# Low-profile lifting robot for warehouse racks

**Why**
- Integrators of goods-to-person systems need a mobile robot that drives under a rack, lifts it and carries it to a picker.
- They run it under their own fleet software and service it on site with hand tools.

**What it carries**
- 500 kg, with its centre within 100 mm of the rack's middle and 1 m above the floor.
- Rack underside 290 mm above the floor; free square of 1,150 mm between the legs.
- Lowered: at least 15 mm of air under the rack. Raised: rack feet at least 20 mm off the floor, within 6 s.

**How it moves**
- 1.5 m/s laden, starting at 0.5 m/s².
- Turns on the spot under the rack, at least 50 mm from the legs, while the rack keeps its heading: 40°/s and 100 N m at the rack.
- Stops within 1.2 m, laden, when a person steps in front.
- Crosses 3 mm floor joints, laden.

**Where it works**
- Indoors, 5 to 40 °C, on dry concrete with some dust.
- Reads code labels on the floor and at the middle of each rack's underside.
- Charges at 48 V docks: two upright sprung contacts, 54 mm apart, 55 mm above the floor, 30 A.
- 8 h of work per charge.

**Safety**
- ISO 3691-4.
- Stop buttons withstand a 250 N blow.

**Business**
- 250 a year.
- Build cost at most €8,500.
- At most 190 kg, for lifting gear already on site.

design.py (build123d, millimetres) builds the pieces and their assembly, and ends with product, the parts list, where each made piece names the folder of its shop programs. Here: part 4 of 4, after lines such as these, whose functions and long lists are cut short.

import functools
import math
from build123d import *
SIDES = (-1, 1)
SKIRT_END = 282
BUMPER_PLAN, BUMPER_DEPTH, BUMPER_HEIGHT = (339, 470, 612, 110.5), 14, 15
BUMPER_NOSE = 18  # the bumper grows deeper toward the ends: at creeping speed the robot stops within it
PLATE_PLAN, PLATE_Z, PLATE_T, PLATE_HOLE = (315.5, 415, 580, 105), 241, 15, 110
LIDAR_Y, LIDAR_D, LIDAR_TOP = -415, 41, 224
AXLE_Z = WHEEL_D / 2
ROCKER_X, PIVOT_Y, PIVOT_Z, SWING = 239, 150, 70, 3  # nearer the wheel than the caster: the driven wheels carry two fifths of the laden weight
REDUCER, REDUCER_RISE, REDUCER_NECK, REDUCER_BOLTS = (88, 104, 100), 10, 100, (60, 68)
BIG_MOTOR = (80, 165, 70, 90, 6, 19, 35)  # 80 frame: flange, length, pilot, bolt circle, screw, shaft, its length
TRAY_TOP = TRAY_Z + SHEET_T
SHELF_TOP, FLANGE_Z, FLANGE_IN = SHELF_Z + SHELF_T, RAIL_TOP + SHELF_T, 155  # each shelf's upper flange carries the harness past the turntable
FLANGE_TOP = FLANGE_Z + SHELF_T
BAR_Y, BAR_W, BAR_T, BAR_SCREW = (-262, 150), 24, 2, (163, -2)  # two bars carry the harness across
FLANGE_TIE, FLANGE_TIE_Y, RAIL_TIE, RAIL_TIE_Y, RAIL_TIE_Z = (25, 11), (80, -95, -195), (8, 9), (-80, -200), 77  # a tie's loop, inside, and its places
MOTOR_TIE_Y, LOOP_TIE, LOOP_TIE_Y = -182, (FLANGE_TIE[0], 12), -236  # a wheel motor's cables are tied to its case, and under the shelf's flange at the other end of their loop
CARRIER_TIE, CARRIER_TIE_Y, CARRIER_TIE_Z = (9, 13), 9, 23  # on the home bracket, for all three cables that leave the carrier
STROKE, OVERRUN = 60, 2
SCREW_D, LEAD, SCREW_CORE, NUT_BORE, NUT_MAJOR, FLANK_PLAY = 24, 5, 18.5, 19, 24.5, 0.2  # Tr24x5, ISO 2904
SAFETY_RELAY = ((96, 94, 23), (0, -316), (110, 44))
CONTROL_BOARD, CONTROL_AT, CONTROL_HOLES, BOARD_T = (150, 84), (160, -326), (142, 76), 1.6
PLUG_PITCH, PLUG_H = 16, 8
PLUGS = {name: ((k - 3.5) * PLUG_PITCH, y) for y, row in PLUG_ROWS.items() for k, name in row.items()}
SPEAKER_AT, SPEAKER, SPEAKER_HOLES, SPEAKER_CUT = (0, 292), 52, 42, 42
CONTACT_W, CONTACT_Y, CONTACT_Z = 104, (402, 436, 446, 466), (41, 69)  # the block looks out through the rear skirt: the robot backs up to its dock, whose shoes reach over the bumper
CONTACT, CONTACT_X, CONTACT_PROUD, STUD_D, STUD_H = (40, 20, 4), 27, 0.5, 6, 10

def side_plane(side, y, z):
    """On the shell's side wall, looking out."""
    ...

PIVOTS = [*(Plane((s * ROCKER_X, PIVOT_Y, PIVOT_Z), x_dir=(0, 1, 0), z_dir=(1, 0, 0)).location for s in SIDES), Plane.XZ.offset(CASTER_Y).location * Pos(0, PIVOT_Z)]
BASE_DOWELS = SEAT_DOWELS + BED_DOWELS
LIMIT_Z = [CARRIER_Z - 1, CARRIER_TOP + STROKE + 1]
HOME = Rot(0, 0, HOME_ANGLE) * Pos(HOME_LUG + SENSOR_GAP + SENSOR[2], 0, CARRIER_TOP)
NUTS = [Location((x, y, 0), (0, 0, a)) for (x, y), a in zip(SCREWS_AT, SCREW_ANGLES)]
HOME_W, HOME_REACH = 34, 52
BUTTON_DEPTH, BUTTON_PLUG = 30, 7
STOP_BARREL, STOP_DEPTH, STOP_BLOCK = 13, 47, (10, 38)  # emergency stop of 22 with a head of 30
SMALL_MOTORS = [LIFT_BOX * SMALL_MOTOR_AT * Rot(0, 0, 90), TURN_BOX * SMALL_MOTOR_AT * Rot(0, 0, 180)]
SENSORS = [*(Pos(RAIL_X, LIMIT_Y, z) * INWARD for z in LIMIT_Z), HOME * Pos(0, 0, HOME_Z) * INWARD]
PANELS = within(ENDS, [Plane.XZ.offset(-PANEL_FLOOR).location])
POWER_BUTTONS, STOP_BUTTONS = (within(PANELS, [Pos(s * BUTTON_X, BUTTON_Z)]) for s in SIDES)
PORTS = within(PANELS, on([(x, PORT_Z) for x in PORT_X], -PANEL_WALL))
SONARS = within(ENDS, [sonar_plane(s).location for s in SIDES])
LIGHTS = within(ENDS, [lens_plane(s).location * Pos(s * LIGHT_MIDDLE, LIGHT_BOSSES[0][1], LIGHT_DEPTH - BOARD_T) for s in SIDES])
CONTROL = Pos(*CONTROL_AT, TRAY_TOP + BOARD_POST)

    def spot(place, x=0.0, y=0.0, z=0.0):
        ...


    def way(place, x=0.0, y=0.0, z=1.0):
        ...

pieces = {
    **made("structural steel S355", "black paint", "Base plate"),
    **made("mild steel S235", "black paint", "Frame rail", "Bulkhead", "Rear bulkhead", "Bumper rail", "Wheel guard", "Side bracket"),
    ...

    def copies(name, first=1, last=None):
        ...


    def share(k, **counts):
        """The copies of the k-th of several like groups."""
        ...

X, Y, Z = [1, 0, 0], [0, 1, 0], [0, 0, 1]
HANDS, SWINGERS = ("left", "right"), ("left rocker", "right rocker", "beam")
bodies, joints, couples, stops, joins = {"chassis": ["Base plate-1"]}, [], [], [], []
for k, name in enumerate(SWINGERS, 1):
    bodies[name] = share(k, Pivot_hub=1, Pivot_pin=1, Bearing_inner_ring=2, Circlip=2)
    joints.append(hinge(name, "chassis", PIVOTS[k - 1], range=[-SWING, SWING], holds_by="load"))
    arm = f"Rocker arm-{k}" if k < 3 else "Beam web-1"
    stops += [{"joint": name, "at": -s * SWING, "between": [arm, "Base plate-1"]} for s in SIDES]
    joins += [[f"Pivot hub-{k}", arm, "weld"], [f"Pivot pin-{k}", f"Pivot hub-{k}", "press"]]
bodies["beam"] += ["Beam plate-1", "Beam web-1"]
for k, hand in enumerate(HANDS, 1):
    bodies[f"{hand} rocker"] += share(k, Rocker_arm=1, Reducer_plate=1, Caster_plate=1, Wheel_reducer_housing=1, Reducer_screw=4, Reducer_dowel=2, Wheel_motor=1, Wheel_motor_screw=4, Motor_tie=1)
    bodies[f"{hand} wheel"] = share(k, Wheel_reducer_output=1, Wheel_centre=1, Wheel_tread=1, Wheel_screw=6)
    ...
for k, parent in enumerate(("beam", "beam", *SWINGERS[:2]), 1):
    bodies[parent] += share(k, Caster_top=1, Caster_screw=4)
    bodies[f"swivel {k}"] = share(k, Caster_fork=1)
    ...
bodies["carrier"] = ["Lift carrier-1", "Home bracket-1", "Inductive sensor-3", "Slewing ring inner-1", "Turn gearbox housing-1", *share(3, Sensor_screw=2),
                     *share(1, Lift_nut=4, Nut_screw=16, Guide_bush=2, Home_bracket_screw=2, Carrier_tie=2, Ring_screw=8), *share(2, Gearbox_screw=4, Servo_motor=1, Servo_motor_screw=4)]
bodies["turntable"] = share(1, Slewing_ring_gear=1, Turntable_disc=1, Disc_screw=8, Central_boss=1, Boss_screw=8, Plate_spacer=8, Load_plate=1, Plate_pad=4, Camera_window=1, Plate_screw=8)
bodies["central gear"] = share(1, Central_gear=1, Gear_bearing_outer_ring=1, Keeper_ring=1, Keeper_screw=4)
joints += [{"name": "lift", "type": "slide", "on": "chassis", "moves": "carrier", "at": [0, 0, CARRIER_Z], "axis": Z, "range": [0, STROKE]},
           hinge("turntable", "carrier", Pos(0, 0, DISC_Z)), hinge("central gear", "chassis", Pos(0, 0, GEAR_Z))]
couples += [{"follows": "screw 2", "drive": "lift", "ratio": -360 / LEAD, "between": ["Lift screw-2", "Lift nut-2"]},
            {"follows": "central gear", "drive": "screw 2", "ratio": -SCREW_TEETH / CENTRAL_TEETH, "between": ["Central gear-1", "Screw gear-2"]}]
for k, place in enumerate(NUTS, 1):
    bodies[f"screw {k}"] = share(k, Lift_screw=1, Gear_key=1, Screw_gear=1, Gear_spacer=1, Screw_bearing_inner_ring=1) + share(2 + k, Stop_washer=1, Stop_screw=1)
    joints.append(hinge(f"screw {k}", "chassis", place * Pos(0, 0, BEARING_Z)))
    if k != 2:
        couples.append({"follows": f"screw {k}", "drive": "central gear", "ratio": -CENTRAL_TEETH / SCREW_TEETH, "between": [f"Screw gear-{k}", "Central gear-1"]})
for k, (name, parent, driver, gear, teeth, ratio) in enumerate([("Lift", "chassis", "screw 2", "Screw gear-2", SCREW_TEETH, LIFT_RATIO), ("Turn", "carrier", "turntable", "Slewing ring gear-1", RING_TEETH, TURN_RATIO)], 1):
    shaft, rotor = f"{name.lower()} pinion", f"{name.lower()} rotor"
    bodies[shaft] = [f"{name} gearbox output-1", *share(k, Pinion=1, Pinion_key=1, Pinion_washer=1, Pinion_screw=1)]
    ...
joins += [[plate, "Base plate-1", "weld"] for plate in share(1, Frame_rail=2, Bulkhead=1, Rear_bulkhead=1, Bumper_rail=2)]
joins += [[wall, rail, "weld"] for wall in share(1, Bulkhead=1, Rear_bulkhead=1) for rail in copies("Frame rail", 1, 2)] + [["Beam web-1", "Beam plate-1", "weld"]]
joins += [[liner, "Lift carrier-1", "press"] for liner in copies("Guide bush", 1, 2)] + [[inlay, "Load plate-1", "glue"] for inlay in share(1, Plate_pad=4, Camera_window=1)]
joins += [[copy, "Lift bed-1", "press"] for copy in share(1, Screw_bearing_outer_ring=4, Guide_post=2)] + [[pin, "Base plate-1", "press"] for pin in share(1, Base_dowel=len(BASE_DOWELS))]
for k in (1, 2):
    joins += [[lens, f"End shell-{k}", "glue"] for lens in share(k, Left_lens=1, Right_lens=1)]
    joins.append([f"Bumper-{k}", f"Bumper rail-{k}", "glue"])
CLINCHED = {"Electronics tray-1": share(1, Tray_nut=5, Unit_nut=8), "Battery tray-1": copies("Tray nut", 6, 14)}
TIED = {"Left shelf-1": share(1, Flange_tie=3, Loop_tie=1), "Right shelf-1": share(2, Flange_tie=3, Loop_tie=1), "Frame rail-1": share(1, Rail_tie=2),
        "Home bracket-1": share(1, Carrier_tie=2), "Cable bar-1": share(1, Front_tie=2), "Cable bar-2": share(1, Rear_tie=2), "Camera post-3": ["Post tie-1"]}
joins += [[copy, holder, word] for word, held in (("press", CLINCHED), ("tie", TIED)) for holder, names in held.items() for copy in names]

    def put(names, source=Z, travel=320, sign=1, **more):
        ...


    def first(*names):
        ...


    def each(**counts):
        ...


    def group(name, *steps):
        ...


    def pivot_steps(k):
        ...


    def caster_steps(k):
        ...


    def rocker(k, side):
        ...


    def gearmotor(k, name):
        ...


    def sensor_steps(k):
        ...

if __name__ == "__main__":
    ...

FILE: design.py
    def panel(k, switch, ports):
        out = way(PANELS[k - 1])
        return group(f"panel {k}", first(f"Button panel-{k}"), put([*share(k, Stop_button_body=1, Stop_button_head=1), switch], out, 80),
                     put([f"Button nut-{k}", f"Button nut-{k + 2}"], out, 50, -1), put(f"Stop button contacts-{k}", out, 50, -1), put(ports, out, 50, -1), put(share(k, Port_screw=4), out, 60))

    def shell(k):
        steps = [first(f"End shell-{k}")]
        for j, lens in zip((2 * k - 1, 2 * k), share(k, Left_lens=1, Right_lens=1)):
            steps += [put(names, way(LIGHTS[j - 1]), 90, -1) for names in (lens, f"Light board-{j}", share(j, Light_screw=2))] + [put(f"{name}-{j}", way(SONARS[j - 1]), 40, sign) for name, sign in (("Sonar", 1), ("Sonar nut", -1))]
        return group(f"shell {k}", *steps)

    # The lift is built on its bed at the bench, and goes into the chassis as one unit
    lift = group(
        "lift", first("Lift bed-1"), each(Guide_post=2, Rest_post=1), put("Rest screw-1", travel=30, sign=-1), *(put(share(k, Screw_bearing_inner_ring=1, Screw_bearing_outer_ring=1)) for k in range(1, 5)),
        each(Screw_housing=4, Gear_spacer=4), each(Housing_screw=16), each(Gear_hub=1), each(Hub_screw=4),
        group("central gear", first("Central gear-1"), *(put(names, travel=40, sign=-1) for names in (share(1, Gear_bearing_inner_ring=1, Gear_bearing_outer_ring=1), "Keeper ring-1", share(1, Keeper_screw=4)))),
        put("@central gear"), each(Clamp_ring=1), each(Camera_post=4),
        group("cameras", first("Camera plate-1"), *(put(names, sign=sign) for k, sign in ((1, 1), (2, -1)) for names in (f"Code camera-{k}", share(k, Camera_screw=2)))),
        put("@cameras"), each(Camera_plate_screw=4),
        *(step for k, place in enumerate(NUTS, 1) for step in (
            group(f"screw {k}", first(f"Lift screw-{k}"), put(f"Gear key-{k}", way(place, 1, 0, 0), 30), put(f"Screw gear-{k}", travel=60, sign=-1)), put(f"@screw {k}"))),
        each(Motor_stool=1), each(Stool_screw=4), gearmotor(1, "Lift"), put("@lift gearmotor"), each(Gearbox_screw=4),
        put(copies("Stop washer", 3, 6), travel=30, sign=-1), put(copies("Stop screw", 3, 6) + share(1, Guide_screw=2), travel=30, sign=-1))

    order = [
        first("Base plate-1"), each(Frame_rail=2), each(Bulkhead=1, Rear_bulkhead=1), each(Bumper_rail=2), each(Base_dowel=len(BASE_DOWELS), Buffer=6, Speaker=1), each(Speaker_screw=4),
        each(Contact_block=1, Charging_contact=2), each(Contact_block_screw=4), lift, put("@lift"), each(Bed_screw=4), *sensor_steps(1), *sensor_steps(2),
        *(put(f"Lift nut-{k}", travel=115, lead=LEAD, at=spot(place)) for k, place in enumerate(NUTS, 1)),
        gearmotor(2, "Turn"),
        group("carrier", first("Lift carrier-1"), each(Guide_bush=2), each(Home_bracket=1), each(Home_bracket_screw=2), *sensor_steps(3), put("@turn gearmotor", sign=-1), put(share(2, Gearbox_screw=4), sign=-1)),
        # The carrier lies level on the guide posts' shoulders and the rest post; each nut is turned up until it touches, and screwed fast through its slots
        put("@carrier"), each(Nut_screw=16), each(Stop_washer=2), each(Stop_screw=2), each(Slewing_ring_inner=1, Slewing_ring_gear=1), each(Ring_screw=8),
        group("boss", first("Turntable disc-1"), each(Central_boss=1), put(share(1, Boss_screw=8), sign=-1)), put("@boss"), each(Disc_screw=8),
        rocker(1, -1), rocker(2, 1), put(["@left rocker"]), put(["@right rocker"]),
        group("beam", first("Beam web-1"), put("Pivot hub-3", way(PIVOTS[2]), 60), each(Beam_plate=1), *pivot_steps(3), *caster_steps(1), *caster_steps(2)), put("@beam"), each(Seat_screw=12),
        each(Left_shelf=1, Right_shelf=1), *(put(share(k, Shelf_screw=3), X, 170, side) for k, side in enumerate(SIDES, 1)),
        each(Wheel_guard=2, Side_bracket=4), each(Guard_screw=4, Bracket_screw=8),
        *(put(f"Bumper-{k}", Y, 220, end) for k, end in enumerate(SIDES, 1)), each(Skirt_post=8, Tray_pillar=8), each(Skirt=1, Rear_skirt=1),
        panel(1, "Power button-1", ["Network port-1", "USB port-1"]), panel(2, "Key switch-1", ["Brake release switch-1", "Charging socket-1"]), put("@panel 1"), put("@panel 2"), each(Skirt_screw=8),
        *(step for k, (tray, nuts) in enumerate(CLINCHED.items(), 1) for step in (group(f"tray {k}", first(tray), put(nuts, travel=20, sign=-1)), put(f"@tray {k}"))),
        each(Tray_screw=4, Ledge_post=8, Grommet=4),
        each(Computer=1, Safety_relay=1, Servo_drive=2, Contactor=2, Converter=1, Fuse_holder=1, Precharge_unit=1, Brake_resistor=1, Board_post=4), each(Unit_screw=40),
        each(Control_board=1), each(Board_screw=4), each(Lidar_spacer=6),
        *(step for k, head in enumerate((share(1, Lidar_body=1, Lidar_window=1, Lidar_cap=1), ["Antenna-1"]), 1) for step in (
            group(f"mast {k}", first(f"Lidar plate-{k}"), put(head), put(share(k, Lidar_screw=2), sign=-1)), put(f"@mast {k}"))),
        each(Lidar_plate_screw=6), each(Cable_bar=2), each(Bar_screw=4),
        # Lights and sonars are plugged in through the open hatch, before the harness is tied and the battery goes in
        shell(1), shell(2), put("@shell 1"), put("@shell 2"), each(Ledge_screw=4, Cover_post=8),
        {"put": sum(TIED.values(), []), "in_place": "tied"}, each(Battery=1), each(Battery_screw=4),
        *(put(names, way(side_plane(side, 0, 0).location), 40) for k, side in enumerate(SIDES, 1) for names in (f"Side cover-{k}", share(k, Side_cover_screw=4))),
        each(Upper_cover=1), each(Cover_screw=8), each(Plate_spacer=8), each(Load_plate=1), each(Plate_pad=4, Camera_window=1, Plate_screw=8),
    ]

    # ---- Cables

    def lead(d, colour, *corners, start=("chassis", 0)):
        """A cable through corners, each rounded to three diameters; start: the body that carries the first so many of them."""
        points = [Vector(*c) for c in corners]
        ways = [(b - a).normalized() for a, b in zip(points, points[1:])]
        marks = [(0, points[0], ways[0])]
        for k, (point, before, after) in enumerate(zip(points[1:], ways, ways[1:]), 1):
            reach = 3.1 * d * math.tan(math.radians(before.get_angle(after)) / 2)
            marks += [(k, point - before * reach, before), (k, point + after * reach, after)]
        marks.append((len(ways), points[-1], ways[-1]))
        return {"d": d, "finish": f"{colour} rubber", "through": [[start[0] if k < start[1] else "chassis", [round(v, 1) for v in p], [round(v, 3) for v in w]] for k, p, w in marks]}

    ON_FLANGE, UNDER_FLANGE, ON_BAR, ON_STUD, OVER = FLANGE_TOP + 2, FLANGE_Z - 1.5, FLANGE_TOP + BAR_T + 2.5, 213, 221

    def to_board(plug, z):
        x, y, top = spot(CONTROL, *PLUGS[plug], BOARD_T + PLUG_H)
        return [(x, y, z), (x, y, top)]

    def to_relay(side, y, z):
        return [(side * 25, y, z), (side * 25, y, TRAY_TOP + SAFETY_RELAY[0][2] + 6)]

    def lane(side, k):
        return side * (FLANGE_IN + 2.5 + 4.2 * k)

    def forward(side, k, start, end):
        """Along the k-th lane of a shelf's flange, under its ties, and up over the front bar."""
        return [(lane(side, k), y, z) for y, z in ((start, ON_FLANGE), (-210, ON_FLANGE), (-242, OVER), (end, OVER))]

    def from_rear(side, k, end):
        """Along the battery's side, clear of its feet, up through the hatch and into the k-th lane."""
        x, y = side * (264 + 4 * k), 171 - 4 * k
        return [(x, 290, 145), (x, 255, 145), (x, 200, OVER), (x, y, OVER), (lane(side, k), y, OVER), (lane(side, k), 134, OVER), *forward(side, k, 102, end)]

    def from_contact(side):
        """From the lug on its stud, past the pillar and up through the grommet."""
        y, z = CONTACT_Y[1] - 0.75 * STUD_H, sum(CONTACT_Z) / 2
        return [(side * x, *rest) for x, *rest in ((CONTACT_X + STUD_D / 2, y, z), (50, y, z), (72, 374.5, z), (72, 374.5, 163))]

    def leaving(place, z, length, x=0):
        return [spot(place, x, 0, z), spot(place, x, 0, z - length)]

    def off_rocker(side, d, colour, plug, x, turn_y, lane_x, front_y, drive_x):
        """Back along the motor's top under its tie, round in a free loop, up under the shelf's flange through the loop tie, and on to the drive."""
        low, high = AXLE_Z + REDUCER_RISE + (BIG_MOTOR[0] + d) / 2, FLANGE_Z - d / 2
        held = [(*p, low) for p in plug] + [(x, turn_y, low), (lane_x, turn_y, low + 4)]
        fixed = [(lane_x, LOOP_TIE_Y + 22, high), (lane_x, LOOP_TIE_Y - 6, high), (lane_x, front_y, 192), (drive_x, front_y, 194), (drive_x, -252, 194)]
        return lead(d, colour, *((side * u, y, z) for u, y, z in held + fixed), start=(SWINGERS[SIDES.index(side)], len(held)))

    def off_carrier(d, colour, held, under, along_bar, *onward):
        """Through both ties on the home bracket, on top of so many millimetres of cable, then in a free span to the front bar's left tie."""
        tied = [spot(HOME, HOME_REACH + d / 2, e * (CARRIER_TIE_Y + 13), CARRIER_TIE_Z - CARRIER_TIE[1] / 2 + under + d / 2) for e in SIDES[::-1]]
        return lead(d, colour, *held, *tied, *((x, y, FLANGE_TOP - d / 2) for x, y in along_bar), *onward, start=("carrier", len(held) + 2))

    def bumper_tail(end):
        return [(-329, end * SKIRT_END, 36), (-327, end * 268, 38), (-305, end * 245, 55)]

    # On and off: the rear key switch opens the battery's isolating contactor. With the key on, one pole of the power button wakes the battery;
    # its other pole is the safety relay's reset, and held down it puts the battery to sleep over CAN.
    # 48 V, 120 A peak: battery plug - 80 A fuse - left contactor - left drive - right drive, and back by the fuse holder's minus stud, in 16 mm2 fine-strand wire.
    # The precharge unit bridges that contactor for half a second before it closes. The right drive's chopper burns in the brake resistor what a full battery refuses, up to 26 A, and so holds the rail under 58 V.
    # 48 V, 30 A charging: contacts in the rear face - right contactor - 40 A fuse - battery, and back, in 6 mm2. The robot backs up to its dock, whose sprung shoes
    # reach over the bumper and are pressed in by 5 while it is still clear; only then does the control board close that contactor.
    # The rear socket takes a hand charger through a 10 A fuse straight to the battery, and so revives a flat one.
    # 24 V, 4 A: 10 A fuse - converter - control board, 6.3 A fuse - computer, safety relay and brakes, drive logic, sensors, lights, speaker.
    # Left drive: left wheel and turntable motors. Right drive: right wheel and lift motors. Each motor has one cable for phases and brake, and one for its encoder.
    # The drives hold the current to what the gearing bears: 58 A on a wheel, 20 A on the lift, 16 A on the turntable. They hold the robot to 1.3 m/s, so that it stops in time on dust.
    # CAN runs from the computer through the control board and the safety relay, the right drive and the left drive to the battery.
    # The computer feeds and reads lidar and cameras through hybrid Ethernet cables; it also takes antenna and service ports.
    # Stop buttons, bumpers and the lidar's field output go to the safety relay. Its lead to each drive carries the stop command, both STO channels, the brakes' 24 V
    # and the safe speed limit, which is 0.15 m/s in reverse and under a rack, where the lidar's field is muted.
    # STO and the spring brakes follow at standstill, after 1.5 s at most, and it starts again when the field is clear.
    # A stop button or bumper does the same with 50 N m, just under the grip of a dry floor, drops the left contactor as well, and needs the reset.
    # The contactor's lead carries its coil, the precharge relay's, and the mirror contact that bars the reset if it has welded.
    # While the rear release switch is held, the relay opens the wheels' brakes with STO kept on, and the robot can be pushed.
    # Both limit sensors go to the right drive's limit inputs. Home sensor, sonars, lights, speaker and the charge contactor's coil each have their plug on the control board.
    cables = [
        # Supply
        lead(7, "red", (-280, 243, 206), (-308, 243, 206), (-308, 130, ON_STUD), (-267, 130, ON_STUD)),
        lead(7, "black", (-280, 261, 206), (-316, 261, 206), (-316, 96, ON_STUD + 4), (-267, 96, ON_STUD + 4)),
        lead(7, "red", (-228, 89, ON_STUD), (-228, 11, ON_STUD)),
        lead(7, "red", (-252, 5, ON_STUD), (-252, -14, ON_STUD), (-244, -60, 211), (-244, -80, 211)),
        lead(7, "black", (-264, 93, ON_STUD - 2), (-264, 72, ON_STUD - 2), (-270, 48, ON_STUD), (-270, -22, ON_STUD), (-256, -62, 211), (-256, -80, 211)),
        *(lead(3, "red", (-240 + s * 18, -40, 197.5), (-240 + s * 19, -30, 197.5), (-240 + s * 21, -13, 217), (-240 + s * 21, 1, 217), (-240 + s * 14.5, 6.5, 217)) for s in SIDES),
        lead(4, "orange", (254, -52, 197.5), (254, -80, 197.5)),
        *(lead(7, colour, (-x, -252, ON_BAR + 1), (-x, y, ON_BAR + 1), (x, y, ON_BAR + 1), (x, -252, ON_BAR + 1)) for colour, x, y in (("red", 228, -275), ("black", 236, -282))),
        lead(4, "red", (-222, 138, ON_BAR), (-222, 164, ON_BAR), (204, 164, ON_BAR), (234, 164, 198), (234, 147, 198)),
        lead(4, "black", (-232, 138, ON_BAR), (-232, 171, ON_BAR), (208, 171, ON_BAR), (246, 171, 198), (246, 147, 198)),
        lead(5, "red", (-213, 138, ON_BAR), (-213, 157, ON_BAR), (198, 157, ON_BAR), (198, 54, ON_BAR), (226.3, 10.5, ON_STUD)),
        lead(5, "red", *from_contact(1), (110, 352, 146), (262, 345, 139), (266, 228, 139), (272, 170, 215), (272, 40, 215), (253.7, 10.5, ON_STUD)),
        lead(5, "black", *from_contact(-1), (-110, 352, 146), (-262.5, 345, 139), (-263, 222, 139), (-263, 178, 194), (-248, 158, 196), (-248, 147, 196)),
        lead(6, "red", *leaving(PORTS[3], -24, 22), (-71, 382, 96), (-71, 382, 166), (-116, 362, 144), (-269, 352, 139.5), (-269.5, 220, 139.5), (-272, 176, 193), (-256.5, 158, 196), (-256.5, 147, 196)),
        lead(4, "grey", (228, 77, 197), (228, 70, 197), (209, 57, 197), (209, 36, 197), (209, 8, 214), (190, -14, 214), *forward(1, 4, -40, -258), *to_board("supply", OVER)),
        lead(3, "grey", (234, -12, 203), (224, -13, 203), (211, -21, 213), (196, -38, 213), *forward(1, 5, -62, -250), *to_board("charge coil", OVER)),
        lead(3, "grey", *leaving(POWER_BUTTONS[0], -BUTTON_DEPTH - BUTTON_PLUG, 14, -3), (-62, -377, 118), (-62, -377, 182), (-90, -349, 178), (-160, -296, 196), (-160, -266, UNDER_FLANGE), (-160, 172, UNDER_FLANGE),
             (-248, 172, UNDER_FLANGE), (-248, 206, UNDER_FLANGE)),
        lead(3, "grey", *leaving(POWER_BUTTONS[1], -BUTTON_DEPTH - BUTTON_PLUG, 24), (-64, 374, 112), (-64, 374, 178), (-104, 340, 178), (-250, 340, 176), (-250, 217, 176), (-250, 217, 196)),
        # Motors. Each cable that moves is a drag-chain type and is tied at both ends of its loop, so that it never bends at a plug
        *(off_rocker(s, 8, "orange", [(ROCKER_X, -204)], ROCKER_X, -138, 169, -281, 256) for s in SIDES),
        *(off_rocker(s, 5, "green", [(231, -242), (231, -238), (224.5, -223)], 224.5, -148, 176.5, -273, 246) for s in SIDES),
        lead(6, "orange", (26, 232, 90), (26, 232, 68), (142, 232, 68), (142, 171, 90), (142, 171, 197), (198, 171, 197), (198, -20, 197), (224, -56, 205), (224, -80, 205)),
        lead(4, "green", (57, 232, 90), (57, 232, 76), (134, 228, 76), (134, 171, 96), (134, 171, 203), (198, 171, 203), (198, -12, 203), (236, -52, 207), (236, -80, 207)),
        off_carrier(6, "orange", [spot(SMALL_MOTORS[1], 0, y, -92) for y in (41, 66.5)], 4, [(-100, -278), (-234, -278), (-234, -252)]),
        off_carrier(4, "green", [spot(SMALL_MOTORS[1], 0, y, -123) for y in (41, 61.5)] + [(106, -190, 132.5)], 0, [(-116, -271), (-224, -271), (-224, -252)]),
        # CAN
        lead(4, "violet", (-96, -310, 168), (-76, -310, 168), (-50, -298, 178), *to_board("host", 178)),
        lead(3, "violet", (244, -252, 203), (244, -272, 203), (226, -287, 203), (150, -286, 180), *to_board("drives", 180)),
        lead(4, "violet", (-221, -252, ON_BAR), (-221, -268, ON_BAR), (221, -268, ON_BAR), (221, -252, ON_BAR)),
        lead(3, "violet", (-260, -80, 198), (-260, -70, 198), (-274, -54, 198), (-281, 60, 198), (-281, 160, 202), (-251, 190, 208), (-251, 206, 208)),
        # Stop circuit
        lead(3, "grey", *to_relay(1, -308, 182)[::-1], (100, -285, 186), *to_board("relay", 186)),
        lead(3, "yellow", (-234, -12, 201), (-210, -14, 201), (-199, -30, 212), (-190, -44, 212), *forward(-1, 5, -66, -336), *to_relay(-1, -336, OVER)),
        lead(3, "yellow", (-240, -16, 199), (-240, -40, 198)),
        lead(3, "yellow", (-256, -252, 206), (-256, -316, 208), (-110, -316, 208), *to_relay(-1, -307, 208)),
        lead(3, "yellow", (256, -252, 206), (256, -328, 206), *to_relay(1, -328, 206)),
        lead(3, "yellow", spot(STOP_BUTTONS[0], STOP_BLOCK[0], 8, 5 - STOP_DEPTH), (68, -380, 109), (68, -380, 180), *to_relay(1, -346, 180)),
        lead(3, "yellow", spot(STOP_BUTTONS[1], STOP_BLOCK[0], 8, 5 - STOP_DEPTH), (-64, 382, 109), (-64, 382, 172), (-130, 358, 160), (-262, 352, 150), *from_rear(-1, 1, -314), *to_relay(-1, -314, OVER)),
        lead(3, "yellow", *bumper_tail(-1), (-296, -262, 150), (-250, -346, 183), (-60, -345, 182), *to_relay(-1, -346, 184)),
        lead(3, "yellow", *bumper_tail(1), (-305, 250, 145), (-300, 276, 158), (-280, 276, 150), *from_rear(-1, 4, -330)[1:], *to_relay(-1, -330, OVER)),
        lead(3, "yellow", (25, LIDAR_Y, 170), (44, LIDAR_Y, 170), (44, -380, 178), *to_relay(1, -356, 180)),

        lead(3, "yellow", *leaving(POWER_BUTTONS[0], -BUTTON_DEPTH - BUTTON_PLUG, 22, 3), (-67, -372, 116), (-67, -372, 178), *to_relay(-1, -356, 178)),
        lead(3, "yellow", *leaving(PORTS[2], -24, 22), (64, 376, 112), (64, 376, 176), (120, 346, 162), (258, 342, 152), *from_rear(1, 0, -272), (70, -300, OVER), *to_relay(1, -313, OVER)),
        # Sensors, cameras, ports and radio
        off_carrier(3, "black", [spot(SENSORS[2], x, 0, 4) for x in (15, 34)] + [spot(HOME, HOME_REACH + 1.5, 34, 28)], 10,
                    [(-80, -284), (-148, -284), (-148, -304), (-90, -304), (-20, -282), (110, -282)], *to_board("home", 196)),
        *(lead(3, "black", spot(SENSORS[k], 15, 0, 4), (181, 104 - 10 * k, LIMIT_Z[k]), (159 + 4 * k, 104 - 10 * k, UNDER_FLANGE), (159 + 4 * k, 5 * k - 278, UNDER_FLANGE),
               (231 - 7 * k, 5 * k - 278, 203), (231 - 7 * k, -252, 203)) for k in (0, 1)),
        lead(4, "blue", (-10, -22, 126), (-10, -62, 126), (-50, -62, 126), (-50, -60, 110), (-49.6, -53.4, 99), (-49.6, -53.4, RAIL_TIE_Z + 2), (-183, -53.4, RAIL_TIE_Z + 2), (-183, -226, RAIL_TIE_Z + 2), (-132, -230, 84), (-132, -236, 156), (-132, -280, 156)),
        lead(4, "blue", (-16, -22, 108), (-16, -53.4, 108), (-45.2, -53.4, 108), (-45.2, -53.4, RAIL_TIE_Z - 2), (-183, -53.4, RAIL_TIE_Z - 2), (-183, -226, RAIL_TIE_Z - 2), (-114, -230, 76), (-114, -236, 156), (-114, -280, 156)),
        lead(4, "blue", (-25, LIDAR_Y, 170), (-70, LIDAR_Y, 170), (-116, -400, 160), (-116, -372, 156)),
        lead(4, "blue", *leaving(PORTS[0], -24, 13), (-34, -382, 120), (-73, -380, 120), (-73, -380, 160), (-100, -394, 146), (-138, -394, 154), (-138, -372, 156)),
        lead(4, "black", *leaving(PORTS[1], -24, 13), (-10, -383, 125), (-67, -384, 124), (-68, -384, 166), (-100, -401, 143), (-160, -398, 154), (-160, -372, 156)),
        lead(3, "black", (-20.5, -LIDAR_Y, 170), (-50, -LIDAR_Y, 170), (-130, 346, 168), (-258, 342, 152), *from_rear(-1, 0, -308), (lane(-1, 0), -308, 186)),
        lead(3, "grey", *leaving(SONARS[0], -22, 12), (-100, -405, 178), (20, -380, 183), *to_board("sonar 1", 183)),
        lead(3, "grey", *leaving(SONARS[1], -22, 16), (140, -385, 172), *to_board("sonar 2", 176)),
        lead(3, "grey", *leaving(SONARS[2], -22, 30), (190, 360, 152), (268, 354, 150), *from_rear(1, 2, -288), *to_board("sonar 3", OVER)),
        lead(3, "grey", *leaving(SONARS[3], -22, 30), (-190, 360, 152), (-268, 354, 150), *from_rear(-1, 2, -319), (110, -319, OVER), *to_board("sonar 4", 200)),
        # Speaker and lights
        lead(3, "grey", (20, SPEAKER_AT[1], 58), (52, SPEAKER_AT[1], 58), (67, 384, 80), (67, 384, 180), (130, 356, 166), (262, 350, 150), *from_rear(1, 1, -292), *to_board("speaker", OVER)),
        lead(4, "white", *leaving(LIGHTS[0], -PLUG_H, 24), (-245, -326, 196), (-60, -322, 200), (70, -318, 200), *to_board("light 1", 200)),
        lead(4, "white", *leaving(LIGHTS[1], -PLUG_H, 24), (250, -328, 176), (191, -297, 176), *to_board("light 2", 176)),
        lead(4, "white", *leaving(LIGHTS[2], -PLUG_H, 18), *from_rear(1, 3, -278), *to_board("light 3", OVER)),
        lead(4, "white", *leaving(LIGHTS[3], -PLUG_H, 7), *from_rear(-1, 3, -324), (90, -324, OVER), *to_board("light 4", 200)),
    ]

    PAYLOAD = 500  # its centre within 100 of the axis and 1 m high; at rest no wheel lifts until it is 199 off
    product = {
        "name": "Low-profile warehouse lifting AMR", "yearly": 250, "pieces": pieces, "bodies": bodies, "joins": joins, "joints": joints, "stops": stops, "couples": couples,
        "drives": [*({"joint": f"{hand} wheel", "by": share(k, Wheel_motor=1, Wheel_motor_rotor=1), "rated": 33, "peak": 95, "speed": 828, "brake": True} for k, hand in enumerate(HANDS, 1)),
                   {"joint": "lift", "by": share(1, Servo_motor=1, Servo_motor_rotor=1), "rated": 9000, "peak": 18000, "speed": 12, "brake": True},
                   {"joint": "turntable", "by": share(2, Servo_motor=1, Servo_motor_rotor=1), "rated": 100, "peak": 240, "speed": 45, "brake": True}],
        "tools": [{"on": "Load plate-1", "at": [0, 0, PLATE_Z + PLATE_T], "payload_kg": PAYLOAD}],
        "rolls": {"along": [0, -1, 0], "wheels": [[f"{hand} wheel", f"Wheel tread-{k}"] for k, hand in enumerate(HANDS, 1)] + [[f"caster wheel {k}", f"Caster wheel-{k}"] for k in range(1, 9)]},
        "carries": [{"on": copies("Plate pad", 1, 4), "newtons": round(9.81 * PAYLOAD)}],
        "cables": cables, "order": order,
        "show": [{"move": {"roll": 500}, "seconds": 1.5}, {"light": True, "move": {"lift": STROKE}, "seconds": 1.5}, {"move": {"turntable": 90}, "seconds": 1.5},
                 {"move": {"roll": 0, "turntable": 0}, "seconds": 1.5}, {"move": {"lift": 0}, "seconds": 1}],
        "spec": {"size": [2 * (BUMPER_PLAN[1] + BUMPER_NOSE), 691, PLATE_Z + PLATE_T], "grams": 190000, "volts": 48, "run_hours": 8,
                 "loads": [{"on": "Stop button head-1", "newtons": 250, "way": Y}, {"joint": "turntable", "newton_metres": 100}]},
    }
